**Kick-off: radio-controlled model submarine**

Our dealers keep asking for a ready-to-run submarine for the club pond. Their customers own model boats already, and want one that dives, steers and looks like a nuclear attack submarine, with its round hull, long deck casing, sail, rudders and planes. We plan 2,000 a year.

**What it must do**
- Work down to 1.5 m in fresh water, ahead and astern.
- Cruise for one hour on a charge.
- Run its drive at 36 W from 12 V. Dealers' chargers have a 5.5 x 2.5 mm barrel plug, centre plus.
- Work with the 40 MHz three-channel radio that dealers stock. The receiver needs 5 V and has keyed three-pin plugs at 2.54 mm.
- Come up by itself when the signal or the battery fails.
- Survive weed round the propeller without burning the motor or losing the steering.

**Size**
- At most 1,000 mm long, 190 mm wide and 220 mm high, to fit a car boot.
- At most 4.5 kg, so that one person can lift it out of the water.

**In the owner's and the dealer's hands**
- It is switched on and off with the boat shut.
- Opening it to charge takes one common hand tool.
- Batteries differ in weight. The owner must be able to correct the trim by 60 g either way without opening the boat.
- A dealer can change motor, servos and batteries without breaking a glued joint.

**How we work**
We are model makers with our own small moulding shop. Our presses suit simple two-part tools, so moving side cores should be rare. Each boat is put together by one person at a bench, with hand tools and simple jigs.

The designer's answer:

Stations run forward from the stern in mm; heights are from the shaft line.

## 1. What the brief loads onto the boat
- At 1.5 m the water presses with 1,000 × 9.81 × 1.5 = 0.015 MPa. That is about 97 N on a 91.4 mm end cap: leaks matter more than strength.
- A boat that rises unaided must always be lighter than the water it displaces.
- Three channels are throttle, rudder and planes. None is left over.

## 2. Diving without a tank
A ballast tank would let the boat hover, but it needs a fourth channel, and a failed pump could leave the boat on the bottom. So it floats with a small reserve, about 2% of some 4 litres, or 0.8 N, and its stern planes drive it under. When the motor stops, it rises.

At 1 m/s and a lift coefficient of 0.8, two planes of about 2,900 mm² each give ½ × 1,000 × 1² × 0.0058 × 0.8 = 2.3 N. An estimated 470 mm behind the centre of mass, that pitches the boat with 1.1 N m. Ballast low in the boat resists with about 0.3 N m at most, by an estimated 8 mm between the centres of mass and buoyancy.

## 3. A dry tube in a wet hull
A sealed hull of this shape, 106 mm across and 900 long, encloses about 6.3 litres. It would have to weigh 6.3 kg to dive, against a limit of 4.5. A smaller one would still need watertight seams along both sides.

The shells therefore flood, and a clear polycarbonate tube, 95 × 2.5 and 431 long, stays dry. Its hoop stress at the thinned ends is 0.015 × 47.5 / 1.8 = 0.4 MPa. An extruded bore strays too far for O-rings, so both ends are bored to 91.4. A 3 mm ring in an 86.6 groove is squeezed to 2.4, or 20%.

## 4. Weight that earns its place
Two 6 V, 3.2 Ah lead batteries in series give 12 V and weigh 1.4 kg. Lighter packs would only call for more ballast. A 220 × 35 × 8 steel bar (0.48 kg) lies under them.

For trim, two wells open under the keel at stations 230 and 863. Each holds 0 to 12 stainless washers on one M4 screw, six as delivered. Twelve washers added or removed at 5.9 g each in water give ±71 g. Moving them between wells levels the boat.

## 5. Drive: keeping a thin shaft and a hot motor in order
A 540 motor takes 3 A, hence 36 W, and gives about 0.03 N m at 6,500 rpm, or 20 W. The other 16 W must reach the water.

- **Cooling.** The motor sits in an ABS cup that reaches into the flooded tail. An aluminium ring bridges the gap to its 1.6 mm wall. That wall costs 0.0016 / (0.18 × 0.0043) = 2.1 K/W, or 33 K.
- **Grip.** O-rings centre the can. Two screw heads between ribs take its torque, and a screwed ring stops it from sliding.
- **Whirling.** The 4.95 mm shaft runs in a brass tail bush and a sintered bush beside the lip seal, 234 mm apart. It whirls at about 10,400 rpm dry, above the free speed of 8,500. Without the front bush the span to the motor would be 264 mm, and the limit about 8,200.
- **Thrust.** A PTFE washer at the tail bush takes it ahead, a steel one at the front bush astern. The total float is 0.4 mm.
- **Weed.** The stalled motor draws 12 A. A bimetal protector in its lead opens within 10 s at 10 A. The slow fuse is for shorts only, so radio and servos stay live.

## 6. Steering round the propeller shaft
Rudders and planes turn as whole blades. Each pair needs one axis, but the shaft runs through the middle. A brass yoke with a closed ring passes round it with 1.7 mm clear at neutral, 0.4 at full rudder, and grips both stocks.

The servos stay dry. Each works a 2.5 mm stainless rod through two O-rings. Pinned straight to an 11 mm horn, the rod would be pushed 3.1 mm sideways at full rudder, so a 24 mm link joins them.

With the centre of pressure at mid-chord, the blades need under 0.04 N m at 1 m/s. A servo gives 0.13 lasting and 0.4 stalled. At full rudder the slanting link's lever about the servo shrinks to 6.4 mm, so a stalled servo pushes the rod with 0.4 / 0.0064 = 62 N. A straight 2 mm rod, held at the gland, buckles at about the same load, and a cranked one sooner. At 2.5 mm the limit is (2.5 / 2)⁴ = 2.4 times as high, about 150 N. The crank is 15 mm deep, of which about 8 act as a lever, and the rod's bowing adds some 70%: 62 × 0.008 × 1.7 = 0.84 N m, or 550 MPa, in spring wire that yields above 1,000. At full throw the tiller also thrusts the rod against its moulded guide, with 62 × tan 35° = 43 N.

## 7. Shells for a simple press
Thermoformed skins would be cheap to tool, but their bosses, ribs and bush seats would have to be glued in. Moulded ABS halves, 2.2 mm thick, include them. Hull, tail and bow each split at the shaft line and draw straight. Slanting screw holes are drilled in jigs, which avoids side cores. Stepped seams locate the halves for cement.

## 8. Getting in
Four M3 screws free the bow and the access cap together. The casing's nose is straight underneath, so the bow slides out from below it. Two finger eyes draw the cap, and the charging socket is on the frame behind it. Charging with the tube shut would trap battery gas, so the socket can't be reached then. The sealed main switch is worked by a finger through a 36 × 40 port under the bow.

## Making
- **Injection moulded:** ABS shells, casing, sail, end caps, motor tube and tray; acetal horns and links; glass-filled nylon impeller over a brass insert. Blades are moulded over their stocks.
- **Turned:** brass bushes, glands, nuts, pins and coupling; stainless shaft and stocks, then ground; the aluminium ring.
- **Other:** yokes investment cast; rods bent; tube and ballast bar sawn; foam die cut.
- **Bought:** motor, protector, servos, receiver, batteries, switch, fuse holder, socket, seals, plugs and screws. The controller board is our own layout.
- **Wires:** 1.5 mm² silicone for power. The switch's wires are clipped to the cap. A tie stops the cap before its tabs are pulled, and a rubber band draws the slack back.

## Assembly
1. Fit bushes, yokes, blades and rods in the lower tail; cement on the upper half; add the upper rudder, shroud and tail bush.
2. Build the rear bulkhead with motor tube, seal and glands. Slide it over the rods and screw it in.
3. Push in motor and shaft, and screw on the stop. Turn the impeller on until the float is gone, back it off five blades (5/7 × 0.7 = 0.5 mm), lock it and gauge the play.
4. Screw on the tray; clamp the rods at neutral; add electronics and batteries.
5. Slide on tube and hull, close the cap, and blow through its nipple to test for leaks.
6. Fit bow and casing, then trim in water.

For service the bow, access cap, casing, hull and tube come off. The motor comes out forward once the tray, stop ring and impeller are off.

## Check against the brief
- **Size:** met; 900 × 164 × 192 mm over rudders, planes and sail, within 1,000 × 190 × 220.
- **Mass:** met by estimate, 3.9 kg of the 4.5 allowed; to be weighed.
- **1.5 m, ahead and astern:** the stresses are low, with about 1.24 × 0.015 × (41.5 / 2.5)² = 5 MPa in the flat end caps, where ABS yields near 40; sealing, diving, radio reception at depth and the lock nut's hold when running astern are to be tested.
- **One hour:** to be tested. Cruising must average about 2 A; full power lasts about 35 minutes.
- **12 V, charger plug:** met; two 6 V batteries in series, and a 5.5 × 2.5 mm socket, centre plus.
- **36 W:** drawn at 3 A, but not shown to last. At that current the protector opens from 75 °C, and the 33 K across the wall leaves out grease, water film and the motor's inside. The motor's temperature in warm pond water must be worked out, then measured.
- **Radio:** met; all three channels are used, and the speed controller feeds the 40 MHz receiver 5 V through keyed 2.54 mm plugs.
- **Rising by itself:** to be tested at final trim, with signal and battery failures.
- **Weed:** to be tested. Weed that jams the rudders loads a rod with up to 62 N. That bends its crank to about 550 MPa, in wire that yields above 1,000. A stall test before release must show that servo, guides and set screws bear it too; the motor is to be tested with a jammed impeller.
- **Switching shut, opening with one tool:** met; one hex key and four screws.
- **Trim ±60 g:** met, ±71 g.
- **Rare side cores:** met; cross holes are drilled after moulding.
- **Dealer's repairs:** met; the servos are held by screws and plugged in, and the spare motor is supplied with its protector bonded on. The foam pad between the batteries is stuck to the aft one and lifts out with it, since one stuck to the tray would have to be peeled off to free the forward battery. A spare aft battery is supplied with its pad on.
- **2,000 a year, one person at a bench:** open until the moulding and bench hours per boat are worked out.

**Trade-offs I accept**
- The boat can't hover. Sea water would add about 100 g of lift, more than the washers cover.
- The yokes are shut in a cemented tail.
- With the tube off, the loaded tray sags by an estimated 4 mm. Ramps on its skids lift it back in.
- The cap needs an estimated 40 to 55 N to draw, and more after long storage.

design.py (build123d, millimetres) builds the pieces and their assembly, and ends with product, the parts list, where each made piece names the folder of its shop programs. Its other words: bodies: what moves as one, the first standing still; joins: how the copies of a body hold; joints: a tree, each at 0 in the pose drawn; holds_by: the pair that keeps a setting, or hand, or load; stops: copies that meet at the end of a range; loops: pins that close a linkage; cables: drawn only; order: each copy with the way it comes from, and how far; show: about six seconds of the product at work; along: threaded on before the wire is fixed; yearly: how many are made in a year; spec: the ratings, loads, sizes and flows of such a product; drives: what moves each axis; balances: it walks, flies, swims or balances. Part 1 of 3:

FILE: design.py
"""A radio-controlled model submarine that dives by its planes.

Stations (x) run forward from the shroud's exit, y is to port, and heights (z) are from the shaft line.
The shells flood; a clear tube between two end caps keeps the drive, the radio and the batteries dry.
"""

import functools
import math

from build123d import *


# Hull lines
LENGTH = 900
HULL_R = 53
TAIL_TIP, TIP_R = 34, 9.2
TAIL_FULL, BOW_FULL = 320, 786  # the parallel body lies between these stations
AFT_SEAM, FORE_SEAM = 354, 776
WALL = 2.2
DRAFT = 1
LIP_H, LIP_INSET, LIP_PLAY = 2, 1.15, 0.1  # stepped seam between upper and lower halves
FIT_PLAY = 0.35  # a side, where mouldings slide in cemented half shells
SPIGOT_L, SPIGOT_R, SPIGOT_BORE_R = 17, HULL_R - WALL - FIT_PLAY, 48.5  # the hull's ends inside bow and tail
SCREW_FROM_SEAM = 12
SCREW_ANGLES = (45, 135, 225, 315)
AFT_SCREWS, FORE_SCREWS = AFT_SEAM - SCREW_FROM_SEAM, FORE_SEAM + SCREW_FROM_SEAM
BULKHEAD_ANGLES, BULKHEAD_BOSS_D = (90, 270), 8  # the rear bulkhead's own screws, under the casing and in the keel
SEAT_RIBS, SEAT_RIB_T, SEAT_RIB_AFT, SEAT_L, SEAT_SHOULDER_R = (20, 38), 1.4, 329, 3.5, 45.5  # they seat that bulkhead in the tail
TUBE_LIP_W, TUBE_LIP_R = 1.8, 46.5  # keeps the dry tube on the bulkhead when the access cap is drawn
TAIL_COLLAR_R, TAIL_COLLAR_L = 6.7, 7  # seat of the shroud's hub
SADDLES = (470, 660)  # ribs under the dry tube
FLOOD_L, FLOOD_W = 24, 5  # flood slots along the keel
HULL_FLOODS, TAIL_FLOODS = (400, 510, 620, 730), (170, 290)
FINGER_PORT_X, FINGER_PORT = 822, (36, 40, 12)  # under the bow: it floods there, and a finger reaches the main switch
VENT_D = 3
HULL_VENTS, TAIL_VENTS, BOW_VENT = (400, 640, 760), (280, 328), 800  # under the casing
FOREDECK_VENT_X, FOREDECK_VENT_D = 821, 4  # ahead of the casing
M3_CLEAR, INSERT_D, INSERT_L, PILOT_D = 3.4, 4, 4, 2.3
M4_INSERT_D, M4_INSERT_L = 5, 6

# Trim wells, open under the keel: each takes 0 to 12 washers of 6 g in water, changed with the boat shut
TRIM_WELLS = ((230, -31), (863, -16.5))  # station and floor, in tail and bow
TRIM_WELL_D, TRIM_WELL_DRAFT, TRIM_BOSS_D, TRIM_VENT_PITCH = 34, 1.5, 10, 30
TRIM_WASHER, TRIM_WASHERS = (4.3, 30, 1.25), 6  # bore, outside, thickness; and how many in each well

# Casing
CASING_AFT, CASING_FORE = 236, 809
CASING_W, CASING_LEAN = 42, 14  # width on the hull, and the lean of its sides
CASING_FLAT = (350, 750)  # the deck is level between these stations
DECK_Z, DECK_AFT_Z, DECK_FORE_Z = 59.5, 52.5, 55.5
DECK_T = 2
CASING_SCREWS = (521, 743)
CASING_PEG, PEG_D = 375, 3
HATCHES, HATCH_D = (352, 558), 13  # escape hatches
PANEL_X, PANEL_L, PANEL_W = 455, 105, 22  # the long hatch cover in the deck
DECK_VENTS = (272, 785)
SCRIBE_W, SCRIBE_DEPTH = 1, 0.4

# Sail
SAIL_FOOT = (728, 578, 27)  # nose, trailing edge, thickness
SAIL_HEAD = (726, 608, 23)
SAIL_TOP, SAIL_CAP_T = 122, 2.4
SAIL_WALL, SAIL_RIM_H = 2, 2
SAIL_PEGS = ((622, 72), (650, 111), (708, 72))
MAST_WELLS = ((700, 6), (684, 4), (668, 4))  # station and diameter; they vent the sail
MAST_PLINTH, MAST_PLINTH_H = (714, 626, 11), 1.5  # on the sail's top: nose, trailing edge, thickness
SAIL_VENT, SAIL_GATE = 680, 640  # hole and gate pad in the deck under the sail
EDGE_T, FIN_EDGE_T, SAIL_EDGE_T = 1, 1.5, 1.9  # trailing edges end in a land

# Sail planes
SAIL_PIN_X, SAIL_PIN_Z = 700, 98  # the pin lies on the planes' centre of pressure
SAIL_PLANE_ROOT = (713, 667, 5.2)  # leading edge, trailing edge, thickness
SAIL_PLANE_TIP = (704, 676, 2.8)
SAIL_PLANE_SPAN = 124
SAIL_PIN_D, SAIL_PIN_L, SAIL_SOCKET_D = 3, 50, 3.15
SAIL_THROW, STOP_ARM, STOP_PEG_D = 10, 11, 3
SAIL_RING, SAIL_RING_ROOM = (3, 1.5), 1.9  # a friction ring in each half of the sail: bore, cord and pocket

# Rudders and stern planes
FIN_TRAIL, FIN_ROOT_LEAD = 58, 116
RUDDER_X, PLANE_X = 106, 95  # both stocks lie ahead of the centre of pressure, so the blades trail
RUDDER_TIP, RUDDER_TIP_LEAD = 66, 100
PLANE_TIP, PLANE_TIP_LEAD = 82, 98
FIN_ROOT_T, FIN_TIP_T, FIN_GAP = 6, 3.2, 1
RUDDER_HEEL = 2.5  # the root's trailing corner is raised to pass the planes at full throw
RUDDER_THROW, PLANE_THROW = 35, 30
STOCK_BORE, STOCK_D, STOCK_FROM, STOCK_L = 3, 2.95, 9.5, 31
STOCK_FLATS, STOCK_FLAT_L, STOCK_KNURL_L = 2.4, 7, 10
BUSH_D, BUSH_L, BUSH_FLANGE_D, BUSH_FLANGE_T = 5, 4, 7, 1
GLUE_GAP, END_PLAY = 0.06, 0.2
AXIS_Z = RUDDER_TIP  # the shaft line above the lower rudder's tip

# Yokes and rods
LEVER = 11  # of tillers and horns alike
YOKE_IN, YOKE_OUT, YOKE_HUB_R, YOKE_BACK, YOKE_SCREW_Z = 6, 17, 3.3, 5.5, 14
YOKE_RING_R, YOKE_RING = 6.5, (4.6, 4.6, 2)  # a closed ring round the shaft: a knock harms a blade and its stock, which can be changed, before the yoke
TILLER_Z, TILLER_T, TILLER_L, TILLER_W, TILLER_CORNER = 9, 2, 16.5, 8, 2.5
SLOT_W, SLOT_FROM, SLOT_TO = 2.6, 9.35, 14.95  # closed at both ends, so that the rod's pin can't leave it
ROD_D, ROD_OFFSET = 2.5, 23  # a stalled servo would buckle a 2 mm rod; in the dry tube each rod lies this far out and up
ROD_BEND_R, ROD_HOOK_L, ROD_CHAMFER = 2.5, 0.5, 0.2
ROD_RISE = TILLER_Z + TILLER_T + ROD_BEND_R  # the rod's aft run along the stock, from the shaft line
ROD_AFT_RUN, ROD_CRANK, ROD_CRANK_R, ROD_REACH = 110, 30, 10, 297
GUIDE_AHEAD, GUIDE_STAGGER, GUIDE_T, GUIDE_W, GUIDE_PLAY = 14, 4, 1.8, 8, 0.15  # they take the side thrust of the tillers' slots
GLAND_D, GLAND_L, GLAND_FLANGE_D, GLAND_FLANGE_T = 9, 15, 11, 1.5
GLAND_BORE, GLAND_BORE_L, GLAND_THREAD, GLAND_THREAD_L, GLAND_GUIDE = 5, 11.4, 6, 7.2, 2.6
GLAND_NUT_D, GLAND_NUT_H, GLAND_NUT_L, GLAND_NUT_THREAD_L, GLAND_NOSE_D = 9, 3.5, 7.5, 5.5, 4.6
ROD_RING = (2.5, 1.5)
COLLAR_D, COLLAR_H, COLLAR_HOLE_Z = 6, 8, 2.5
CLIP_GROOVE_D, CLIP_GROOVE_W, CLIP_T, CLIP_END = 1.5, 0.5, 0.4, 0.9  # DIN 6799 clip, and the pin's end beyond it
LINK_L, LINK_W, LINK_T, LINK_PLAY = 24, 5, 2, 0.1  # from horn to collar, so that the horn doesn't push the rod sideways
LINK_HOLE_D, LINK_PIN_D, LINK_PIN_HEAD = 2, 1.95, (4, 1)

# Pump jet
SHROUD_L, SHROUD_R, SHROUD_EXIT_R, SHROUD_LIP_R = 37, 25, 22, 24
THROAT_X, THROAT_R = 30, 20.6
VANES, VANE_CHORD, VANE_T = 5, 7, 1.8
HUB_AFT, HUB_R = 26, 8.9
TAIL_BUSH_D, TAIL_BUSH_L, TAIL_FLANGE_D, TAIL_FLANGE_T = 9, 12, 12, 1
IMPELLER_R, IMPELLER_HUB_R, IMPELLER_L = 20, 6.5, 8
IMPELLER_RECESS_D = 5.2
BLADES, BLADE_ARC, BLADE_PITCH = 7, 42, 32  # it takes 0.03 N m at full speed
WASHER = (5.3, 10, 1)  # thrust washer: bore, outside, thickness
IMPELLER_X = HUB_AFT - TAIL_FLANGE_T - WASHER[2] - END_PLAY
SHAFT_X = IMPELLER_X - (IMPELLER_L - M4_INSERT_L) / 2  # the shaft's shoulder lies midway in the hub's recess: the impeller can be set 1 mm either way

# Drive
SHAFT_BORE, SHAFT_D, SHAFT_THREAD, SHAFT_THREAD_L, SHAFT_CHAMFER = 5, 4.95, 4, 11, 0.5
SHAFT_FLAT_L, SHAFT_FLAT_DEPTH = 9, 0.5
SHAFT_SLOT_W, SHAFT_SLOT_DEPTH = 1, 1.5  # a screwdriver holds the shaft while the impeller is set or taken off
MOTOR_X = 296  # the can's face
MOTOR_D, MOTOR_L, MOTOR_CAP, MOTOR_TABS, MOTOR_TAB_Y = 35.8, 50, 7, 6, 11.8  # 540 can
MOTOR_SHAFT_D, MOTOR_SHAFT_L, MOTOR_BOSS_D, MOTOR_BOSS_H, MOTOR_HOLES = 3.175, 13, 13, 4.5, 25
COUPLING_X, COUPLING_D, COUPLING_L, COUPLING_BORE, COUPLING_DEEP, COUPLING_SCREWS = 271, 12, 20, 3.2, 11, (5, 16)
SEAL, SEAL_GRIP = (5, 10, 3), 0.2  # lip seal: shaft, bore, width; its rubber case is oversize as sold
SHAFT_L = COUPLING_X + COUPLING_DEEP - SHAFT_X  # it bottoms in the coupling
NOSE_BUSH_D, NOSE_BUSH_L, NOSE_FLANGE_D, NOSE_FLANGE_T = 9, 6, 13, 2  # beside the seal; its flange takes the thrust going astern
NOSE_WALL_X = COUPLING_X - WASHER[2] - END_PLAY - NOSE_FLANGE_T
NOSE_BORE_R, MOTOR_BORE_R, MOTOR_TUBE_R, MOTOR_FLANGE_R = 8, 20.15, 22.8, 26
COOLING_WALL = 1.6  # between the motor and the water
MOTOR_RING, MOTOR_RING_ROOM = (35, 3), 4
RING_SHOULDER, SPACER_L = MOTOR_X + 2, 32.5
SPACER_BORE, SPACER_PLAY, SPACER_CHAMFER, MOTOR_TUBE_DRAFT = 36, 0.15, 0.5, 0.55
MOTOR_MOUTH, STOP_SCREW_Z, STOP_HOLE_R = 356, 30, 15.8
MOTOR_HOLE_L, DOG_L, DOG_HEAD = 4, 3, (5.6, 2.4)  # a pan-head screw in each of the can's M3 holes is a dog against the motor's torque
DOG_ROOM, DOG_ROOM_R, DOG_SLOT, DOG_RIB, DOG_RIB_H, DOG_RIB_LEAN = 3, 15.9, 10, (9, 2), 2.7, 10  # the heads enter between ribs, 10 degrees either way
SIGHT_W, SIGHT_DEPTH = 2, 1  # a notch in the mouth on each side; the motor's tabs are lined up with them
PROTECTOR, PROTECTOR_Z, PROTECTOR_LEAD_Y = (3.2, 15, 6.5), 10.3, 4  # bimetal cut-out on the motor's end plate

# Dry compartment
TUBE_D, TUBE_WALL, TUBE_PLAY = 95, 2.5, 0.8
TUBE_LAND_D, TUBE_LAND_L = 91.4, 14.5  # bored for the O-rings, since the extruded bore strays too far
TUBE_AFT, TUBE_FORE = AFT_SCREWS + 6, FORE_SCREWS - 6  # the end caps' shoulders
TUBE_L = TUBE_FORE - TUBE_AFT - TUBE_LIP_W - TUBE_PLAY
CAP_R, CAP_T, CAP_RIM_L, CAP_LUG_R, CAP_LUG_W = SPIGOT_BORE_R - FIT_PLAY, 2.5, 10.5, 42.5, 7.6
CAP_FLAT = CAP_R - 0.6
BULKHEAD_RIM_L, RIM_DRAFT = 15, 0.65  # this rim reaches past the hull's spigot, into the tail's ribs
SKIRT_R, SKIRT_BORE_R, SKIRT_L = 45.6, 41.5, 13
GROOVE_R, GROOVE_FROM, GROOVE_W = 43.3, 6, 4  # the ring is squeezed by 20%, of which the thin tube and skirt give a part back
CAP_RING = (86, 3)  # 60 Shore A, so that two fingers draw the access cap
NIPPLE_Z, NIPPLE_D, NIPPLE_BORE, NIPPLE_SHANK_L, NIPPLE_L = 18, 6, 2, 7, 11
NIPPLE_NECK_D, NIPPLE_BARB_D, NIPPLE_BARB_L, NIPPLE_CAP = 4.8, 5.2, 4, (4.5, 7.5)
GRIP, GRIP_EYES, GRIP_EYE_D = (60, 3, 42), ((-29, 14.5), (-29, -14.5)), 20  # two fingers through the eyes draw the access cap
SWITCH_Z, SWITCH_WELL, SWITCH_WELL_L = -24, (33, 20), 24  # the main switch lies in a well of the access cap, deep enough for its receptacles to clear the tray
FLAG, FLAG_BARREL = (7.4, 15, 6), (9.3, 6)  # insulated 4.8 mm flag receptacle: width, depth, thickness; its crimp barrel's reach and width
SWITCH_CASE, SWITCH_BUSH_L, SWITCH_TAB_L, SWITCH_TAB_Y = (18.5, 29, 20), 12, 6, 7
SWITCH_X = TUBE_FORE + SWITCH_WELL_L
SWITCH_TABS_X = SWITCH_X - SWITCH_CASE[2] - 0.4
SWITCH_WIRES_X = SWITCH_TABS_X - FLAG[1] + FLAG_BARREL[1] / 2
P_CLIP_D, P_CLIP_W, P_CLIP_T, P_CLIP_REACH, P_CLIP_Z, P_CLIP_BOSS_D = 4, 6.4, 1.2, 9, 1, 8  # it squeezes the switch's two wires, and takes the cap's pull off the tabs
P_CLIP_X = SWITCH_WIRES_X + P_CLIP_D / 2 + P_CLIP_T  # its boss's top
PANEL_THREAD, PANEL_HOLE_D = 12, 12.2  # M12 x 1: main switch, fuse holder and charging socket
FOAM_T, FOAM_Z, FOAM_GAP_W, FOAM_GAP_Z, FOAMS = 10, 30, 10, 44, (312, 795)

# Tray and what it carries
TRAY_W, TRAY_T, TRAY_Z, TRAY_R = 72, 2.2, -26, 44.5
TRAY_AFT, TRAY_FORE = TUBE_AFT + SKIRT_L, 768  # its lower corners bear on the bulkhead's skirt
TRAY_SCREW_Y, TRAY_SCREW_Z = 30, 12
SIDE_ROOT_Z, SIDE_Z, SIDE_KNEE_X = 17, -2, 430  # the side walls carry the loaded tray while the tube is off
SIDE_NOTCH_Z, SIDE_NOTCHES = -13.2, ((486, 514), (588, TRAY_FORE))  # to port, for the batteries' tabs
SKID_Y, SKID_DEPTH, SKID_RAMP = 20.2, 13, 30  # two skids stiffen the tray; they ride on the tube's bore, and bridge its sealing land
NOSE_L, NOSE_W = 20, 54  # the floor tapers into the tube's mouth
FRAME_W, FRAME_R, FRAME_T, FRAME_DRAFT = 48, 40, 3.2, 0.6
BATTERY = (134, 60, 34)  # 6 V lead battery, lying on its side
BATTERY_TAB, BATTERY_TAB_L, BATTERY_TAB_Y = 62, 7.4, 34  # each tab is bent toward the battery's middle
BATTERY_PAD, BATTERY_PAD_T = (56, 32, 2), 12
BAY_AFT = 483.5
BATTERIES = (BAY_AFT + 0.5 + BATTERY[0] / 2, BAY_AFT + 0.5 + BATTERY[0] * 1.5 + BATTERY_PAD_T)
BAY_FORE = BATTERIES[1] + BATTERY[0] / 2 + 0.5
STRAP_W, STRAP_T = 20, 1.5
BALLAST_X, BALLAST, BALLAST_SCREW_PITCH, BALLAST_Z = 597, (220, 35, 8), 160, -30
TRIM_STEPS, TRIM_STEP = 5, 5  # its rows of holes suit other makes of battery; each boat is trimmed at the wells
SERVO_X, SERVO_Y, SERVO_Z = 410, ROD_OFFSET - LEVER, 1.4
SERVO_L, SERVO_W, SERVO_UP, SERVO_DOWN, SERVO_AXIS = 40.4, 20, 10, 26.7, 10.1  # standard servo
SERVO_EARS, SERVO_EAR_T, SERVO_HOLES = 54.5, 2.5, (49.5, 10)
SPLINE_D, SPLINE_ROOT_D, SPLINE_TEETH, SPLINE_FROM, SPLINE_TOP = 5.9, 5.4, 25, 11.6, 15.4
HORN_HUB_D, HORN_ROOF, HORN_T, HORN_W = 9, 1.5, 2, 6.4
POST_D = 6
BOARD_X, BOARD_Z, BOARD, BOARD_CORNER, BOARD_HOLES = 456, -16, (46, 66, 1.6), 2, (38, 51)
BATTERY_PLUG, MOTOR_PLUG, RADIO_PLUG = (-1, 27), (-18, 0), (0, -28)  # places on the board
POWER_PITCH, RADIO_PITCH = 5, 2.54  # XT30 and servo plugs
RECEIVER, RECEIVER_Z, RECEIVER_PORTS, TAPE_T = (13, 40, 26), 22, (-15, -11, -7), 1
CHARGE_AT, FUSE_AT = (-11, 23), (13.5, 22)
FAIRLEAD_Z, FAIRLEAD_D = 14, 7  # the switch's wires run through the forward frame
TIE_X, TIE_BUNDLE, TIE_W, TIE_T, TIE_HEAD = 650, 5.6, 2.5, 1, (5, 4.7, 3.6)  # a tie on those wires meets the frame when the cap is 113 out
BAND_T, BAND_GAP, BAND_Y, TONGUE_Z, TONGUE_NOTCH = 1, 3.2, -2.1, 35.2, 2  # a band from the tie to a tongue of the aft frame draws them back

LOW = (Align.CENTER, Align.CENTER, Align.MIN)
HIGH = (Align.CENTER, Align.CENTER, Align.MAX)


def slope(angle):
    return math.tan(math.radians(angle))


def outline(points, plane=Plane.XY):
    """A face inside straight lines."""
    with BuildSketch(plane) as sketch:
        with BuildLine():
            Polyline(*points, close=True)
        make_face()
    return sketch.sketch


def discs(plane, places, diameter):
    with BuildSketch(plane) as sketch:
        with Locations(*places):
            Circle(diameter / 2)
    return sketch.sketch


def pads(plane, places, length, width):
    with BuildSketch(plane) as sketch:
        with Locations(*places):
            Rectangle(length, width)
    return sketch.sketch


def foil(plane, lead, trail, thick, edge=FIN_EDGE_T):
    """A symmetric section with a round nose, thickest at three tenths of its chord."""
    with BuildSketch(plane) as sketch:
        with BuildLine():
            for side in (1, -1):
                Bezier((lead, 0), (lead, side * 0.62 * thick), (lead - 0.45 * (lead - trail), side * (0.71 * thick - edge / 6)), (trail, side * edge / 2))
            Line((trail, edge / 2), (trail, -edge / 2))
        make_face()
    return sketch.sketch


def radial(x, angle, radius):
    """A place on the hull's girth whose z points outward; the angle is from port over the top."""
    return Location((x, 0, 0), (angle - 90, 0, 0)) * Location((0, 0, radius))


# Shells

def tail_radius(x):
    return HULL_R - (HULL_R - TIP_R) * ((TAIL_FULL - x) / (TAIL_FULL - TAIL_TIP)) ** 2


def hull_lines(inset=0.0, aft=0, fore=LENGTH + 1):
    """The port half of the hull's plan between two stations, so far inside the skin."""
    r = HULL_R - inset
    with BuildSketch() as sketch:
        with BuildLine():
            Bezier((TAIL_TIP, TIP_R - inset), ((TAIL_TIP + TAIL_FULL) / 2, r), (TAIL_FULL, r))
            Line((TAIL_FULL, r), (BOW_FULL, r))
            EllipticalCenterArc((BOW_FULL, 0), LENGTH - BOW_FULL - inset, r, start_angle=0, arc_size=90)
            Polyline((LENGTH - inset, 0), (TAIL_TIP, 0), (TAIL_TIP, TIP_R - inset))
        make_face()
        with Locations(((aft + fore) / 2, 0)):
            Rectangle(fore - aft, 4 * HULL_R, mode=Mode.INTERSECT)
    return sketch.sketch


def half_shell(aft, fore, side, lip, ends=()):
    """The upper (1) or lower (-1) half of the skin; the lower has the seam's lip, the upper its rebate."""
    with BuildPart() as shell:
        with BuildSketch():
            add(hull_lines(0, aft, fore))
            add(hull_lines(WALL), mode=Mode.SUBTRACT)
            for points in ends:
                add(outline(points))
        revolve(axis=Axis((0, 0, 0), (side, 0, 0)), revolution_arc=180)
        with BuildSketch():
            if side < 0:
                add(hull_lines(LIP_INSET, *lip))
                add(hull_lines(WALL), mode=Mode.SUBTRACT)
            else:
                add(hull_lines(LIP_INSET - LIP_PLAY, lip[0] - 0.5, lip[1] + 0.5))
            mirror(about=Plane.XZ)
        if side < 0:
            extrude(amount=LIP_H)
        else:
            extrude(amount=LIP_H + LIP_PLAY, mode=Mode.SUBTRACT)
    return shell.part


def openings(side, vents, floods):
    """Vents along the top, or flood slots along the keel."""
    with BuildSketch() as sketch:
        with Locations(*[(x, 0) for x in (vents if side > 0 else floods)]):
            Circle(VENT_D / 2) if side > 0 else SlotOverall(FLOOD_L, FLOOD_W)
    return sketch.sketch


def seam_screw_places(stations, side):
    return [radial(x, angle, HULL_R) for x in stations for angle in SCREW_ANGLES if (angle < 180) == (side > 0)]


def bush_seat(x):
    """Where a stock bush's flange lies, from the shaft line."""
    return round(tail_radius(x) - BUSH_FLANGE_T, 1)


def rod_guides(side):
    """Each rod lies in a fork that hangs from the upper half (1), on a rest that stands in the lower (-1)."""
    half, lean = ROD_D / 2 + GUIDE_PLAY, DRAFT / 2
    with BuildPart() as guides:
        for x, y, z in ((RUDDER_X + GUIDE_AHEAD, LEVER, ROD_RISE), (PLANE_X + GUIDE_AHEAD, -ROD_RISE, LEVER)):
            if side > 0:
                mouth = z - 1.5 * ROD_D
                extrude(pads(Plane.XY.offset(mouth), [(x, y)], GUIDE_T, GUIDE_W), HULL_R / 2, dir=(0, 0, 1), taper=-DRAFT)
                flank = [(ROD_D, mouth), (half + 0.03, z - half), (half, z + half)]
                fork = [(y + a, b) for a, b in flank] + [(y - a, b) for a, b in reversed(flank)]
                extrude(outline(fork, Plane.YZ.offset(x)), GUIDE_T, both=True, mode=Mode.SUBTRACT)
            else:
                rest, web = x + GUIDE_STAGGER, HULL_R / 2
                extrude(pads(Plane.XY.offset(z - half), [(rest, y)], GUIDE_T, GUIDE_W), z + 1, dir=(0, 0, -1), taper=-lean)
                extrude(pads(Plane.XY.offset(-1), [(rest, y + math.copysign(web - GUIDE_W - 1, y) / 2)], GUIDE_T + 0.3, web), HULL_R, dir=(0, 0, -1), taper=-lean)
        revolve(hull_lines(WALL / 2, 0, TAIL_FULL), Axis.X, mode=Mode.INTERSECT)
    return guides.part


def bulkhead_seat(side):
    """Four stepped ribs that centre and stop the rear bulkhead's rim, and the boss for its screw."""
    shoulder, bore = TUBE_AFT - BULKHEAD_RIM_L, CAP_R - 0.05
    end = shoulder + SEAT_L
    with BuildPart() as seat:
        ribs = [((SEAT_RIB_AFT + end) / 2, a * y) for y in SEAT_RIBS for a in (1, -1)]
        extrude(pads(Plane.XY.offset(side * HULL_R / 3), ribs, end - SEAT_RIB_AFT - 1, SEAT_RIB_T - 0.4), HULL_R, dir=(0, 0, side), taper=-DRAFT * 0.75)
        revolve(hull_lines(WALL / 2, TAIL_FULL, AFT_SEAM), Axis.X, mode=Mode.INTERSECT)
        revolve(outline([(TAIL_FULL, 0), (TAIL_FULL, SEAT_SHOULDER_R), (shoulder - 0.08, SEAT_SHOULDER_R), (shoulder, bore), (end - 1, bore), (end + 1, bore + 1.5), (end + 1, 0)]), Axis.X, mode=Mode.SUBTRACT)
        extrude(discs(Plane.XY.offset(side * CAP_R), [(AFT_SCREWS, 0)], BULKHEAD_BOSS_D), HULL_R - WALL / 2 - CAP_R, dir=(0, 0, side), taper=-DRAFT)
    return seat.part


def trim_well(x, floor, wall=0.0):
    """The room for a stack of trim washers, or that room with a wall round it."""
    with BuildPart() as well:
        extrude(discs(Plane.XY.offset(floor + wall), [(x, 0)], TRIM_WELL_D + 2 * wall), HULL_R + floor + wall, dir=(0, 0, -1), taper=-TRIM_WELL_DRAFT)
    return well.part


def with_trim_well(shell, x, floor):
    """A lower half with its well: a boss takes the screw's insert, and two holes let the air out."""
    roof = Plane.XY.offset(floor)
    with BuildPart() as half:
        add(trim_well(x, floor, WALL))
        revolve(hull_lines(WALL / 2), Axis((0, 0, 0), (-1, 0, 0)), 180, mode=Mode.INTERSECT)
        add(shell)
        add(trim_well(x, floor), mode=Mode.SUBTRACT)
        extrude(discs(roof, [(x, 0)], TRIM_BOSS_D), M4_INSERT_L, taper=DRAFT)
        extrude(discs(roof, [(x, 0)], M4_INSERT_D), M4_INSERT_L, mode=Mode.SUBTRACT)
        extrude(discs(roof, [(x + a * TRIM_VENT_PITCH / 2, 0) for a in (1, -1)], VENT_D), WALL, mode=Mode.SUBTRACT)
    return half.part


@functools.cache
def tail_moulding(side):
    collar = [(TAIL_TIP, TAIL_COLLAR_R), (TAIL_TIP + TAIL_COLLAR_L, TAIL_COLLAR_R), (TAIL_TIP + TAIL_COLLAR_L + 1, TIP_R + 1.2), (TAIL_TIP, TIP_R - 1)]
    rudder_seat, plane_seat = bush_seat(RUDDER_X), bush_seat(PLANE_X)
    with BuildPart() as tail:
        add(half_shell(TAIL_TIP, AFT_SEAM, side, (RUDDER_X + 3, AFT_SEAM - SPIGOT_L - 2), [collar]))
        with BuildPart(mode=Mode.PRIVATE) as bosses:  # for the stock bushes
            extrude(discs(Plane.XY.offset(side * (rudder_seat - BUSH_L)), [(RUDDER_X, 0)], BUSH_D + 3.6), 7, dir=(0, 0, side), taper=-DRAFT)
            for y in (-1, 1):
                extrude(pads(Plane.XY, [(PLANE_X, y * (plane_seat - BUSH_L + 4))], BUSH_D + 3.6, 8), 16, dir=(0, 0, side), taper=-DRAFT)
            revolve(hull_lines(WALL / 2, 0, TAIL_FULL), Axis((0, 0, 0), (side, 0, 0)), 180, mode=Mode.INTERSECT)
        add(bosses.part)
        add(rod_guides(side))
        add(bulkhead_seat(side))
        extrude(discs(Plane.XY, [(AFT_SCREWS, 0)], M3_CLEAR), HULL_R + 1, dir=(0, 0, side), mode=Mode.SUBTRACT)
        for place, seat in ((radial(RUDDER_X, 90 * side, 0), rudder_seat), (radial(PLANE_X, 0, 0), plane_seat), (radial(PLANE_X, 180, 0), plane_seat)):
            with Locations(place * Location((0, 0, seat))):
                Cylinder(BUSH_D / 2, 2 * BUSH_L + 1, mode=Mode.SUBTRACT)
                Cylinder(BUSH_FLANGE_D / 2 + 0.2, 4, align=LOW, mode=Mode.SUBTRACT)
        extrude(openings(side, TAIL_VENTS, TAIL_FLOODS), HULL_R + 1, dir=(0, 0, side), mode=Mode.SUBTRACT)
        if side < 0:  # key holes for the plane yoke's set screws
            extrude(discs(Plane.XY, [(PLANE_X, YOKE_SCREW_Z), (PLANE_X, -YOKE_SCREW_Z)], M3_CLEAR), HULL_R, dir=(0, 0, -1), mode=Mode.SUBTRACT)
    return tail.part if side > 0 else with_trim_well(tail.part, *TRIM_WELLS[0])


def tail_half(side):
    with BuildPart() as tail:
        add(tail_moulding(side))
        with Locations(*seam_screw_places([AFT_SCREWS], side)):
            Cylinder(M3_CLEAR / 2, 12, mode=Mode.SUBTRACT)
        extrude(discs(Plane.XZ, [(RUDDER_X, side * YOKE_SCREW_Z)], VENT_D), HULL_R, mode=Mode.SUBTRACT)  # key hole for the rudder's set screw
    return tail.part


def make_upper_tail():
    return tail_half(1)


def make_lower_tail():
    return tail_half(-1)


@functools.cache
def hull_moulding(side):
    spigots = [[(x - way * SPIGOT_L, SPIGOT_BORE_R + 0.6), (x - way * (SPIGOT_L - 1.5), SPIGOT_BORE_R), (x + way * 1.5, SPIGOT_BORE_R), (x + way * 6, HULL_R - WALL + 0.2),
                (x, HULL_R - WALL + 0.2), (x, SPIGOT_R), (x - way * (SPIGOT_L - 1.5), SPIGOT_R), (x - way * SPIGOT_L, SPIGOT_R - 0.5)] for x, way in ((AFT_SEAM, 1), (FORE_SEAM, -1))]
    lip = [(TUBE_FORE - TUBE_LIP_W - 0.2, SPIGOT_BORE_R + 1), (TUBE_FORE - TUBE_LIP_W, TUBE_LIP_R), (TUBE_FORE - 0.4, TUBE_LIP_R), (TUBE_FORE - 0.1, TUBE_LIP_R + 0.3), (TUBE_FORE, SPIGOT_BORE_R + 1)]
    with BuildPart() as hull:
        add(half_shell(AFT_SEAM, FORE_SEAM, side, (AFT_SEAM + 8, FORE_SEAM - 8), [*spigots, lip]))
        with BuildSketch():  # a notch passes the tail's boss and lines up the screw holes
            SlotCenterPoint((AFT_SCREWS - SPIGOT_L, 0), (AFT_SCREWS, 0), BULKHEAD_BOSS_D + 0.6)
        extrude(amount=side * HULL_R, mode=Mode.SUBTRACT)
        if side < 0:
            for x in SADDLES:
                rib = [(x - 0.6, TUBE_D / 2 + 0.4), (x + 0.6, TUBE_D / 2 + 0.4), (x + 0.8, HULL_R - 1), (x - 0.8, HULL_R - 1)]
                revolve(outline(rib, Plane.XY.rotated((-135, 0, 0))), Axis.X, 90)
        else:
            boss_top = Plane.XY.offset(DECK_Z - DECK_T)
            extrude(discs(boss_top, [(x, 0) for x in CASING_SCREWS], 2 * INSERT_D), DECK_Z - DECK_T - HULL_R + 1, dir=(0, 0, -1), taper=-DRAFT)
            extrude(discs(boss_top, [(x, 0) for x in CASING_SCREWS], INSERT_D), INSERT_L + 1.2, dir=(0, 0, -1), mode=Mode.SUBTRACT)
            extrude(discs(Plane.XY, [(CASING_PEG, 0)], PEG_D + 0.2), HULL_R + 1, mode=Mode.SUBTRACT)
        extrude(openings(side, HULL_VENTS, HULL_FLOODS), HULL_R + 1, dir=(0, 0, side), mode=Mode.SUBTRACT)
    return hull.part


def hull_half(side):
    with BuildPart() as hull:
        add(hull_moulding(side))
        with Locations(*seam_screw_places([AFT_SCREWS, FORE_SCREWS], side)):
            Cylinder(M3_CLEAR / 2, 12, mode=Mode.SUBTRACT)
    return hull.part


def make_upper_hull():
    return hull_half(1)


def make_lower_hull():
    return hull_half(-1)


@functools.cache
def bow_moulding(side):
    with BuildPart() as bow:
        add(half_shell(FORE_SEAM, LENGTH + 1, side, (FORE_SEAM + SPIGOT_L + 2, LENGTH + 1)))
        with BuildSketch():
            with Locations((BOW_VENT if side > 0 else FINGER_PORT_X, 0)):
                Circle(VENT_D / 2) if side > 0 else RectangleRounded(*FINGER_PORT)
            if side > 0:
                with Locations((FOREDECK_VENT_X, 0)):
                    Circle(FOREDECK_VENT_D / 2)
        extrude(amount=side * (HULL_R + 1), mode=Mode.SUBTRACT)
    return bow.part if side > 0 else with_trim_well(bow.part, *TRIM_WELLS[1])


def bow_half(side):
    with BuildPart() as bow:
        add(bow_moulding(side))
        with Locations(*seam_screw_places([FORE_SCREWS], side)):
            Cylinder(M3_CLEAR / 2, 12, mode=Mode.SUBTRACT)
    return bow.part


def make_upper_bow():
    return bow_half(1)


def make_lower_bow():
    return bow_half(-1)


# Casing and sail

def casing_body(inset=0.0):
    """The casing as a solid, so far inside its skin: a pointed stern, a round nose, and a deck that falls toward both ends."""
    foot = math.sqrt(HULL_R ** 2 - (CASING_W / 2) ** 2)
    top = DECK_Z - inset
    with BuildPart() as body:
        for z in (foot - 6, DECK_Z + 1):
            lean = (z - foot) * slope(CASING_LEAN) + inset
            half, aft, fore = CASING_W / 2 - lean, CASING_AFT + 3 * lean - 2, CASING_FORE - 1.5 * lean + 1
            with BuildSketch(Plane.XY.offset(z)):
                with BuildLine():
                    for side in (1, -1):
                        Bezier((aft, 0), (aft, side * 0.25 * half), (CASING_FLAT[0] - 70, side * half), (CASING_FLAT[0] + 20, side * half))
                        Line((CASING_FLAT[0] + 20, side * half), (CASING_FLAT[1] - 40, side * half))
                        Bezier((CASING_FLAT[1] - 40, side * half), (CASING_FLAT[1] + 15, side * half), (fore, side * 0.6 * half), (fore, 0))
                make_face()
        loft(ruled=True)
        with BuildSketch(Plane.XZ):
            with BuildLine():
                aft, fore = (CASING_AFT - 10, DECK_AFT_Z - inset - 1), (CASING_FORE + 10, DECK_FORE_Z - inset - 1)
                Bezier(aft, ((aft[0] + CASING_FLAT[0]) / 2, top), (CASING_FLAT[0], top))
                Line((CASING_FLAT[0], top), (CASING_FLAT[1], top))
                Bezier((CASING_FLAT[1], top), ((fore[0] + CASING_FLAT[1]) / 2, top), fore)
                Polyline(fore, (fore[0], 0), (aft[0], 0), aft)
            make_face()
        extrude(amount=CASING_W, both=True, mode=Mode.INTERSECT)
    return body.part


def casing_seat(inset, past):
    """The casing sits on the hull; forward it stays parallel, so that the bow slides out from under its nose."""
    with BuildPart() as seat:
        with BuildSketch():
            add(hull_lines(inset, CASING_AFT - past, FORE_SEAM))
            with Locations((FORE_SEAM, 0)):
                Rectangle(CASING_FORE + past - FORE_SEAM, HULL_R - inset, align=(Align.MIN, Align.MIN))
        revolve(axis=Axis.X, revolution_arc=180)
    return seat.part


def sail_section(z, inset=0.0):
    """The sail's outline at a height, so far inside its skin."""
    lead, trail, thick = (a + (b - a) * (z - DECK_Z) / (SAIL_TOP - DECK_Z) for a, b in zip(SAIL_FOOT, SAIL_HEAD))
    return foil(Plane.XY.offset(z), lead - inset, trail + 4 * max(inset, 0), thick - 2 * inset, EDGE_T if inset > 0 else SAIL_EDGE_T)


def sail_body(inset=0.0, past=0.0):
    with BuildPart() as body:
        loft([sail_section(DECK_Z - past, inset), sail_section(SAIL_TOP + past, inset)], ruled=True)
    return body.part


def sail_rim(z, past):
    """A low wall that fits inside the sail at its foot or head; it reaches 'past' into the piece that carries it."""
    way = 1 if z == DECK_Z else -1
    narrowest = max(z, z + way * SAIL_RIM_H)
    with BuildPart() as rim:
        extrude(Location((0, 0, z - way * past - narrowest)) * sail_section(narrowest, SAIL_WALL + 0.15), SAIL_RIM_H + past, dir=(0, 0, way))
        extrude(sail_section(narrowest, SAIL_WALL + 1.55), 2 * SAIL_RIM_H, both=True, mode=Mode.SUBTRACT)
    return rim.part


@functools.cache
def make_casing():
    deck = Plane.XY.offset(DECK_Z)
    with BuildPart() as casing:
        add(casing_body())
        add(casing_body(DECK_T), mode=Mode.SUBTRACT)
        add(casing_seat(-0.03, 30), mode=Mode.SUBTRACT)
        extrude(discs(deck.offset(-1), [(CASING_PEG, 0)], PEG_D + 0.1), DECK_Z - HULL_R + 1, dir=(0, 0, -1), taper=DRAFT)
        add(sail_rim(DECK_Z, 1))
        extrude(discs(deck, [(SAIL_GATE, 0)], 6), SAIL_RIM_H)
        with BuildSketch(deck):
            with Locations(*[(x, 0) for x in HATCHES]):
                Circle(HATCH_D / 2)
                Circle(HATCH_D / 2 - SCRIBE_W, mode=Mode.SUBTRACT)
            with Locations((PANEL_X, 0)):
                RectangleRounded(PANEL_L, PANEL_W, 4)
                RectangleRounded(PANEL_L - 2 * SCRIBE_W, PANEL_W - 2 * SCRIBE_W, 4 - SCRIBE_W, mode=Mode.SUBTRACT)
        extrude(amount=SCRIBE_DEPTH, both=True, mode=Mode.SUBTRACT)
        with BuildSketch(deck.offset(1)):
            with Locations(*[(x, 0) for x in CASING_SCREWS]):
                Circle(M3_CLEAR / 2)
            with Locations(*[(x, 0) for x in DECK_VENTS]):
                Circle(1)
            with Locations((SAIL_VENT, 0)):
                Circle(4)
        extrude(amount=-10, mode=Mode.SUBTRACT)
    return casing.part


def sail_half(side):
    """Port (1) has the pegs, starboard (-1) their sockets."""
    middle, out = Plane.XZ, (0, side, 0)
    pin = (SAIL_PIN_X, SAIL_PIN_Z)
    with BuildPart() as half:
        add(sail_body())
        add(sail_body(SAIL_WALL, 1), mode=Mode.SUBTRACT)
        split(bisect_by=middle, keep=Keep.BOTTOM if side > 0 else Keep.TOP)
        with BuildPart(mode=Mode.PRIVATE) as bosses:
            extrude(discs(middle, [pin], 8), SAIL_FOOT[2], dir=out, taper=-DRAFT)
            extrude(discs(middle, SAIL_PEGS, 3.2 if side > 0 else 5), SAIL_FOOT[2], dir=out, taper=-DRAFT)
            add(sail_body(SAIL_WALL / 2), mode=Mode.INTERSECT)
        add(bosses.part)
        extrude(discs(middle, [pin], SAIL_PIN_D + 0.35), SAIL_FOOT[2] / 2, dir=out, taper=DRAFT / 2, mode=Mode.SUBTRACT)
        extrude(discs(middle, [pin], SAIL_RING[0] + 1.6 * SAIL_RING[1]), SAIL_RING_ROOM, dir=out, mode=Mode.SUBTRACT)  # squeezes the friction ring by a fifth
        with BuildSketch(middle):  # the stop peg's slot
            with Locations((SAIL_PIN_X - STOP_ARM, SAIL_PIN_Z)):
                RectangleRounded(STOP_PEG_D + 1, 2 * STOP_ARM * math.sin(math.radians(SAIL_THROW)) + STOP_PEG_D + 0.04, 0.9)
        extrude(amount=SAIL_FOOT[2], dir=out, mode=Mode.SUBTRACT)
        if side > 0:
            extrude(discs(middle, SAIL_PEGS, 2.4), 2.5, dir=(0, -1, 0), taper=DRAFT)
        else:
            extrude(discs(middle, SAIL_PEGS, 2.5), 6, dir=out, mode=Mode.SUBTRACT)
    return half.part


def make_port_sail():
    return sail_half(1)


def make_starboard_sail():
    return sail_half(-1)


def make_sail_cap():
    lead, trail, thick = SAIL_HEAD
    with BuildPart() as cap:
        for stretch in (((0, 0), (0.3, 0.02)), ((0.3, 0.02), (0.7, 0.45), (1, 1.5))):  # an upright band, then the rounded top
            loft([foil(Plane.XY.offset(SAIL_TOP + rise * SAIL_CAP_T), lead - inset, trail + 2 * inset, thick - 2 * inset, SAIL_EDGE_T - inset / 2) for rise, inset in stretch])
        loft([foil(Plane.XY.offset(SAIL_TOP + SAIL_CAP_T + rise), MAST_PLINTH[0] - inset, MAST_PLINTH[1] + inset, MAST_PLINTH[2] - 2 * inset) for rise, inset in ((0, 0), (MAST_PLINTH_H, 0.3))])
        add(sail_rim(SAIL_TOP, 1))
        for x, diameter in MAST_WELLS:
            extrude(discs(Plane.XY.offset(SAIL_TOP), [(x, 0)], diameter), SAIL_CAP_T + MAST_PLINTH_H, taper=-DRAFT, mode=Mode.SUBTRACT)
    return cap.part


@functools.cache
def sail_plane_moulding():
    """The port plane, about the middle of its pin; turned over, it is the starboard one."""
    with BuildPart() as plane:
        loft([foil(Plane.XZ.offset(-y), lead - SAIL_PIN_X, trail - SAIL_PIN_X, thick) for y, (lead, trail, thick) in ((7, SAIL_PLANE_ROOT), (SAIL_PLANE_SPAN / 2, SAIL_PLANE_TIP))], ruled=True)
        extrude(Location((-SAIL_PIN_X, 0, -SAIL_PIN_Z)) * sail_section(SAIL_PIN_Z, -0.5), 5, both=True, mode=Mode.SUBTRACT)  # the root follows the sail's side
        extrude(discs(Plane.XZ.offset(-9.5), [(-STOP_ARM, 0)], STOP_PEG_D), 5, dir=(0, 1, 0))  # stop peg
    return plane.part


def make_sail_plane():
    with BuildPart() as plane:
        add(sail_plane_moulding())
        extrude(discs(Plane.XZ, [(0, 0)], SAIL_SOCKET_D), SAIL_PIN_L / 2 + 0.2, dir=(0, 1, 0), mode=Mode.SUBTRACT)
    return plane.part


# Rudders, stern planes and their linkage

def fin(stock_x, tip, tip_lead, heel=0.0):
    """A surface that turns as a whole about its stock, which is z; its root follows the tail cone."""
    root_lead, root_trail = tail_radius(FIN_ROOT_LEAD) + FIN_GAP, tail_radius(FIN_TRAIL) + FIN_GAP + heel
    below = root_trail - 2
    share = (below - root_lead) / (tip - root_lead)
    lead, trail = FIN_ROOT_LEAD - stock_x, FIN_TRAIL - stock_x
    with BuildPart() as blade:
        loft([foil(Plane.XY.offset(below), lead + share * (tip_lead - FIN_ROOT_LEAD), trail, FIN_ROOT_T + share * (FIN_TIP_T - FIN_ROOT_T)),
              foil(Plane.XY.offset(tip), tip_lead - stock_x, trail, FIN_TIP_T)], ruled=True)
        split(bisect_by=Plane((trail, 0, root_trail + 0.4), z_dir=(root_trail - root_lead, 0, lead - trail)))
        with Locations((0, 0, bush_seat(stock_x) + BUSH_FLANGE_T + END_PLAY)):
            Cylinder(BUSH_D / 2, 3, align=LOW)  # runs on the bush's flange
        with Locations((0, 0, STOCK_FROM)):
            Cylinder(STOCK_D / 2, STOCK_L, align=LOW, mode=Mode.SUBTRACT)
    return blade.part


def make_rudder():
    return fin(RUDDER_X, RUDDER_TIP, RUDDER_TIP_LEAD, RUDDER_HEEL)


def make_stern_plane():
    return fin(PLANE_X, PLANE_TIP, PLANE_TIP_LEAD)


def make_stock():
    """The yoke's end is at z = 0; the other end is knurled, and the blade is moulded over it."""
    with BuildPart() as stock:
        Cylinder(STOCK_D / 2, STOCK_L, align=LOW)
        chamfer(stock.edges().group_by(Axis.Z)[0], 0.3)
        with Locations(*[(0, side * (STOCK_FLATS / 2 + 1), 0) for side in (1, -1)]):
            Box(STOCK_D, 2, STOCK_FLAT_L, align=LOW, mode=Mode.SUBTRACT)  # either flat takes the set screw
    return stock.part


def flanged_bush(bore, seat, length, flange, thick):
    """The flange stands on z = 0, the shank hangs below."""
    r, shank = bore / 2, (seat - GLUE_GAP) / 2
    with BuildPart() as bush:
        revolve(outline([(r, -length), (shank - 0.3, -length), (shank, 0.3 - length), (shank, 0), (flange / 2, 0), (flange / 2, thick), (r + 0.3, thick), (r, thick - 0.3)], Plane.XZ), Axis.Z)
    return bush.part


def make_stock_bush():
    return flanged_bush(STOCK_BORE, BUSH_D, BUSH_L, BUSH_FLANGE_D, BUSH_FLANGE_T)


@functools.cache
def yoke_casting():
    """Two hubs on the stocks' line z, each with a boss for its set screw, a ring round the shaft, and the tiller."""
    with BuildPart() as yoke:
        with BuildSketch():
            with Locations((0, YOKE_RING_R)):
                RectangleRounded(*YOKE_RING)
        revolve(axis=Axis.X)
        for side in (1, -1):
            end = Plane.XY.offset(side * YOKE_OUT)
            extrude(discs(end, [(0, 0)], 2 * YOKE_HUB_R), YOKE_OUT - YOKE_IN, dir=(0, 0, -side))
            extrude(pads(end, [(0, -YOKE_BACK / 2)], 2 * YOKE_HUB_R, YOKE_BACK), 2 * (YOKE_OUT - YOKE_SCREW_Z), dir=(0, 0, -side))
        with BuildSketch(Plane.XY.offset(TILLER_Z)) as tiller:
            Rectangle(TILLER_W, TILLER_L, align=(Align.CENTER, Align.MIN))
            fillet(tiller.vertices().group_by(Axis.Y)[-1], TILLER_CORNER)
            Circle(TILLER_W / 2)
        extrude(amount=TILLER_T)
    return yoke.part


def make_yoke():
    with BuildPart() as yoke:
        add(yoke_casting())
        Cylinder(STOCK_BORE / 2, 2 * YOKE_OUT, mode=Mode.SUBTRACT)
        extrude(discs(Plane.XZ, [(0, YOKE_SCREW_Z), (0, -YOKE_SCREW_Z)], 3), YOKE_BACK, mode=Mode.SUBTRACT)  # M3
        with BuildSketch(Plane.XY.offset(TILLER_Z)):
            SlotCenterPoint((0, (SLOT_FROM + SLOT_TO) / 2), (0, SLOT_TO - SLOT_W / 2), SLOT_W)
        extrude(amount=TILLER_T, mode=Mode.SUBTRACT)
    return yoke.part


ROD_Z_BEND = TILLER_T + 2 * ROD_BEND_R
ROD_STEP = (ROD_OFFSET - LEVER, ROD_OFFSET - ROD_RISE)  # how far the crank sets the rod out, along tiller and stock
ROD_SET = math.hypot(*ROD_STEP)


def make_pushrod():
    """Origin: over the pin of the Z-bend, on the line of the aft run."""
    out = ROD_SET / slope(ROD_CRANK)
    with BuildPart() as rod:
        with BuildLine() as path:
            FilletPolyline((-ROD_BEND_R - ROD_HOOK_L, 0, -ROD_Z_BEND), (0, 0, -ROD_Z_BEND), (0, 0, 0), (ROD_AFT_RUN / 2, 0, 0), radius=ROD_BEND_R)
            FilletPolyline((ROD_AFT_RUN / 2, 0, 0), (ROD_AFT_RUN, 0, 0), (ROD_AFT_RUN + out, *ROD_STEP), (ROD_REACH, *ROD_STEP), radius=ROD_CRANK_R)
        with BuildSketch(Plane((-ROD_BEND_R - ROD_HOOK_L, 0, -ROD_Z_BEND), z_dir=(1, 0, 0))):
            Circle(ROD_D / 2)
        sweep(path=path.wire())
        chamfer(rod.faces().sort_by(Axis.X)[-1].edges(), ROD_CHAMFER)  # it enters the gland's O-rings
    return rod.part


def make_gland():
    """The flange stands on z = 0, on the bulkhead's wet face; the bore takes two O-rings and the nut."""
    r, top, end = (GLAND_D - GLUE_GAP) / 2, GLAND_FLANGE_T, GLAND_FLANGE_T - GLAND_L
    with BuildPart() as gland:
        revolve(outline([(GLAND_GUIDE / 2, end), (r - 0.5, end), (r, end + 0.5), (r, 0), (GLAND_FLANGE_D / 2, 0), (GLAND_FLANGE_D / 2, top), (GLAND_THREAD / 2, top),
                         (GLAND_THREAD / 2, top - GLAND_THREAD_L), (GLAND_BORE / 2, top - GLAND_THREAD_L), (GLAND_BORE / 2, top - GLAND_BORE_L), (GLAND_GUIDE / 2, top - GLAND_BORE_L)], Plane.XZ), Axis.Z)
    return gland.part


GLAND_RELIEF = (4.6, 1.5)  # diameter and width

def make_gland_nut():
    """A hollow bolt with a knurled head, which stands on z = 0; its plain nose keeps the O-rings in the bore."""
    bore, nose, neck, thread = GLAND_GUIDE / 2, GLAND_NOSE_D / 2, GLAND_RELIEF[0] / 2, GLAND_THREAD / 2
    with BuildPart() as nut:
        revolve(outline([(bore, -GLAND_NUT_L), (nose, -GLAND_NUT_L), (nose, -GLAND_NUT_THREAD_L), (thread, thread - nose - GLAND_NUT_THREAD_L), (thread, -GLAND_RELIEF[1]),
                         (neck, -GLAND_RELIEF[1]), (neck, 0), (GLAND_NUT_D / 2, 0), (GLAND_NUT_D / 2, GLAND_NUT_H), (bore, GLAND_NUT_H)], Plane.XZ), Axis.Z)
    return nut.part


COLLAR_GRIP = LINK_T + 2 * LINK_PLAY  # from a pin's shoulder to its clip
LINK_PIN_GRIP = COLLAR_GRIP + HORN_T + LINK_PLAY


def clip_pin(grip):
    """The profile of a pin that hangs from z = 0, with the groove for an E-clip."""
    pin, groove, end = LINK_PIN_D / 2, CLIP_GROOVE_D / 2, -grip - CLIP_GROOVE_W - CLIP_END
    return [(0, end), (pin - 0.2, end), (pin, end + 0.2), (pin, end + CLIP_END), (groove, end + CLIP_END), (groove, -grip), (pin, -grip), (pin, 0)]


def make_rod_collar():
    """It stands on the link at z = 0; its pin turns in the link's eye, and a set screw clamps the rod."""
    with BuildPart() as collar:
        revolve(outline([*clip_pin(COLLAR_GRIP), (COLLAR_D / 2, 0), (COLLAR_D / 2, COLLAR_H), (1.5, COLLAR_H), (1.5, COLLAR_HOLE_Z + 0.5), (1.25, COLLAR_HOLE_Z + 0.5),
                         (1.25, COLLAR_HOLE_Z - 0.5), (0, COLLAR_HOLE_Z - 1.25)], Plane.XZ), Axis.Z)
        extrude(discs(Plane.YZ, [(0, COLLAR_HOLE_Z)], GLAND_GUIDE), COLLAR_D, both=True, mode=Mode.SUBTRACT)
    return collar.part


def make_link_pin():
    """Its head stands on z = 0; it passes link and horn."""
    r, height = LINK_PIN_HEAD[0] / 2, LINK_PIN_HEAD[1]
    with BuildPart() as pin:
        revolve(outline([*clip_pin(LINK_PIN_GRIP), (r, 0), (r, height), (0, height)], Plane.XZ), Axis.Z)
    return pin.part


LINK_EYES = [(-LINK_L / 2, 0), (LINK_L / 2, 0)]


def link_moulding():
    with BuildPart() as link:
        with BuildSketch():
            SlotCenterToCenter(LINK_L, LINK_W)
        extrude(amount=LINK_T)
    return link.part


def make_link():
    with BuildPart() as link:
        add(link_moulding())
        extrude(discs(Plane.XY, LINK_EYES, LINK_HOLE_D), LINK_T, mode=Mode.SUBTRACT)
    return link.part


def spline(z, play=0.0):
    """The standard servo's 25-tooth spline."""
    corners = [Vector((SPLINE_ROOT_D if k % 2 else SPLINE_D) / 2 + play, 0).rotate(Axis.Z, 90 + k * 180 / SPLINE_TEETH) for k in range(2 * SPLINE_TEETH)]
    return outline([(c.X, c.Y) for c in corners], Plane.XY.offset(z))


HORN_HUB_H = SPLINE_TOP - SPLINE_FROM - 0.5


def horn_moulding():
    """The spline's end lies at z = 0; the arm points along y."""
    with BuildPart() as horn:
        with BuildSketch(Plane.XY.offset(HORN_ROOF - HORN_T)):
            Circle(HORN_HUB_D / 2)
            SlotCenterPoint((0, LEVER / 2), (0, LEVER), HORN_W)
        extrude(amount=HORN_T)
        extrude(discs(Plane.XY.offset(HORN_ROOF - HORN_T), [(0, 0)], HORN_HUB_D), HORN_HUB_H + HORN_ROOF - HORN_T, dir=(0, 0, -1), taper=DRAFT)
        extrude(spline(0, 0.02), HORN_HUB_H, dir=(0, 0, -1), mode=Mode.SUBTRACT)
        Cylinder(3.2 / 2, 4 * HORN_ROOF, mode=Mode.SUBTRACT)
    return horn.part


def make_servo_horn():
    with BuildPart() as horn:
        add(horn_moulding())
        extrude(discs(Plane.XY, [(0, LEVER)], LINK_HOLE_D), HORN_T, both=True, mode=Mode.SUBTRACT)
    return horn.part


# Pump jet and drive

@functools.cache
def shroud_moulding():
    spigot, end = TAIL_COLLAR_R - 0.05, TAIL_TIP + TAIL_COLLAR_L
    with BuildPart() as shroud:
        with BuildSketch():
            with BuildLine():
                Bezier((0, SHROUD_EXIT_R), (THROAT_X * 0.6, SHROUD_R - 0.3), (THROAT_X, SHROUD_R))
                Bezier((THROAT_X, SHROUD_R), (SHROUD_L - 2, SHROUD_R - 0.15), (SHROUD_L, SHROUD_LIP_R))
                Line((SHROUD_L, SHROUD_LIP_R), (SHROUD_L, SHROUD_LIP_R - EDGE_T))
                Bezier((SHROUD_L, SHROUD_LIP_R - EDGE_T), (SHROUD_L - 3, THROAT_R + 0.2), (THROAT_X, THROAT_R))
                Polyline((THROAT_X, THROAT_R), (0, SHROUD_EXIT_R - EDGE_T), (0, SHROUD_EXIT_R))
            make_face()
            add(outline([(HUB_AFT, 0), (HUB_AFT, IMPELLER_HUB_R + 0.5), (THROAT_X, HUB_R), (TAIL_TIP, HUB_R - 0.1), (TAIL_TIP, spigot), (end - 0.6, spigot - 0.06), (end, spigot - 0.5), (end, 0)]))
        revolve(axis=Axis.X)
        aft, fore = THROAT_X - VANE_CHORD / 2, THROAT_X + VANE_CHORD / 2
        section = [(aft, -EDGE_T / 2), (THROAT_X, -VANE_T / 2), (fore, -EDGE_T / 2), (fore, EDGE_T / 2), (THROAT_X, VANE_T / 2), (aft, EDGE_T / 2)]
        for k in range(VANES):
            vane = Plane(radial(0, 90 + 360 * k / VANES, IMPELLER_HUB_R))
            extrude(outline(section, vane), THROAT_R + 1.8 - IMPELLER_HUB_R, dir=vane.z_dir)
        extrude(discs(Plane.YZ.offset(THROAT_X), [(0, 0)], TAIL_BUSH_D - 0.8), end - THROAT_X, both=True, taper=-DRAFT, mode=Mode.SUBTRACT)
    return shroud.part


def make_shroud():
    with BuildPart() as shroud:
        add(shroud_moulding())
        extrude(discs(Plane.YZ, [(0, 0)], TAIL_BUSH_D), TAIL_TIP + TAIL_COLLAR_L, mode=Mode.SUBTRACT)
    return shroud.part


def make_tail_bush():
    return flanged_bush(SHAFT_BORE, TAIL_BUSH_D, TAIL_BUSH_L, TAIL_FLANGE_D, TAIL_FLANGE_T)


def blade_height(angle):
    """The middle of a blade along the hub, so many degrees from the blade's own middle."""
    return IMPELLER_L / 2 + BLADE_PITCH * angle / 360


def make_impeller():
    """Right-handed blades about z, so that running ahead jams the hub harder on its lock nut; the hub's front face is at the top."""
    sections = []
    for share, tip, thick in ((-0.5, 0.93, 1.1), (-0.25, 0.99, 1.7), (0, 1, 1.9), (0.25, 0.98, 1.7), (0.5, 0.88, 1.1)):
        z, r = blade_height(share * BLADE_ARC), tip * IMPELLER_R
        points = [(IMPELLER_HUB_R - 1, z - 0.65 * thick), (r, z - 0.4 * thick), (r, z + 0.4 * thick), (IMPELLER_HUB_R - 1, z + 0.65 * thick)]
        sections.append(outline(points, Plane.XZ.rotated((0, 0, share * BLADE_ARC))))
    with BuildPart() as impeller:
        Cylinder(IMPELLER_HUB_R, IMPELLER_L, align=LOW)
        blade = loft(sections, mode=Mode.PRIVATE)
        with PolarLocations(0, BLADES):
            add(blade)
        Cylinder(M4_INSERT_D / 2, M4_INSERT_L, align=LOW, mode=Mode.SUBTRACT)  # moulded over the knurled M4 insert
        with Locations((0, 0, M4_INSERT_L)):
            Cylinder(IMPELLER_RECESS_D / 2, IMPELLER_L, align=LOW, mode=Mode.SUBTRACT)
    return impeller.part


SHAFT_RELIEF = (3, 1.2)  # diameter and width


def make_shaft():
    """The shoulder is at z = 0, the impeller's M4 end below it."""
    r, thread, neck = SHAFT_D / 2, SHAFT_THREAD / 2, SHAFT_RELIEF[0] / 2
    with BuildPart() as shaft:
        revolve(outline([(0, -SHAFT_THREAD_L), (thread - 0.5, -SHAFT_THREAD_L), (thread, 0.5 - SHAFT_THREAD_L), (thread, -SHAFT_RELIEF[1]), (neck, -SHAFT_RELIEF[1]), (neck, 0),
                         (r - 0.15, 0), (r, 0.5), (r, SHAFT_L - SHAFT_CHAMFER), (r - SHAFT_CHAMFER, SHAFT_L), (0, SHAFT_L)], Plane.XZ), Axis.Z)
        with Locations((0, r - SHAFT_FLAT_DEPTH + 1, SHAFT_L)):
            Box(SHAFT_D, 2, SHAFT_FLAT_L, align=HIGH, mode=Mode.SUBTRACT)  # for the coupling's set screw
        with Locations((0, 0, -SHAFT_THREAD_L)):
            Box(SHAFT_D, SHAFT_SLOT_W, SHAFT_SLOT_DEPTH, align=LOW, mode=Mode.SUBTRACT)
    return shaft.part


def make_coupling():
    """Both bores are cut from the shaft's end, z = 0, in one setting."""
    r, shaft, motor = COUPLING_D / 2, SHAFT_BORE / 2, COUPLING_BORE / 2
    with BuildPart() as coupling:
        revolve(outline([(shaft + 0.3, 0), (r - 0.4, 0), (r, 0.4), (r, COUPLING_L), (motor, COUPLING_L), (motor, COUPLING_DEEP), (shaft, COUPLING_DEEP), (shaft, 0.3)], Plane.XZ), Axis.Z)
        extrude(discs(Plane.XZ, [(0, z) for z in COUPLING_SCREWS], 3), r, dir=(0, 1, 0), mode=Mode.SUBTRACT)  # M3
    return coupling.part


SEAL_SEAT_X = NOSE_WALL_X - NOSE_BUSH_L - 0.3
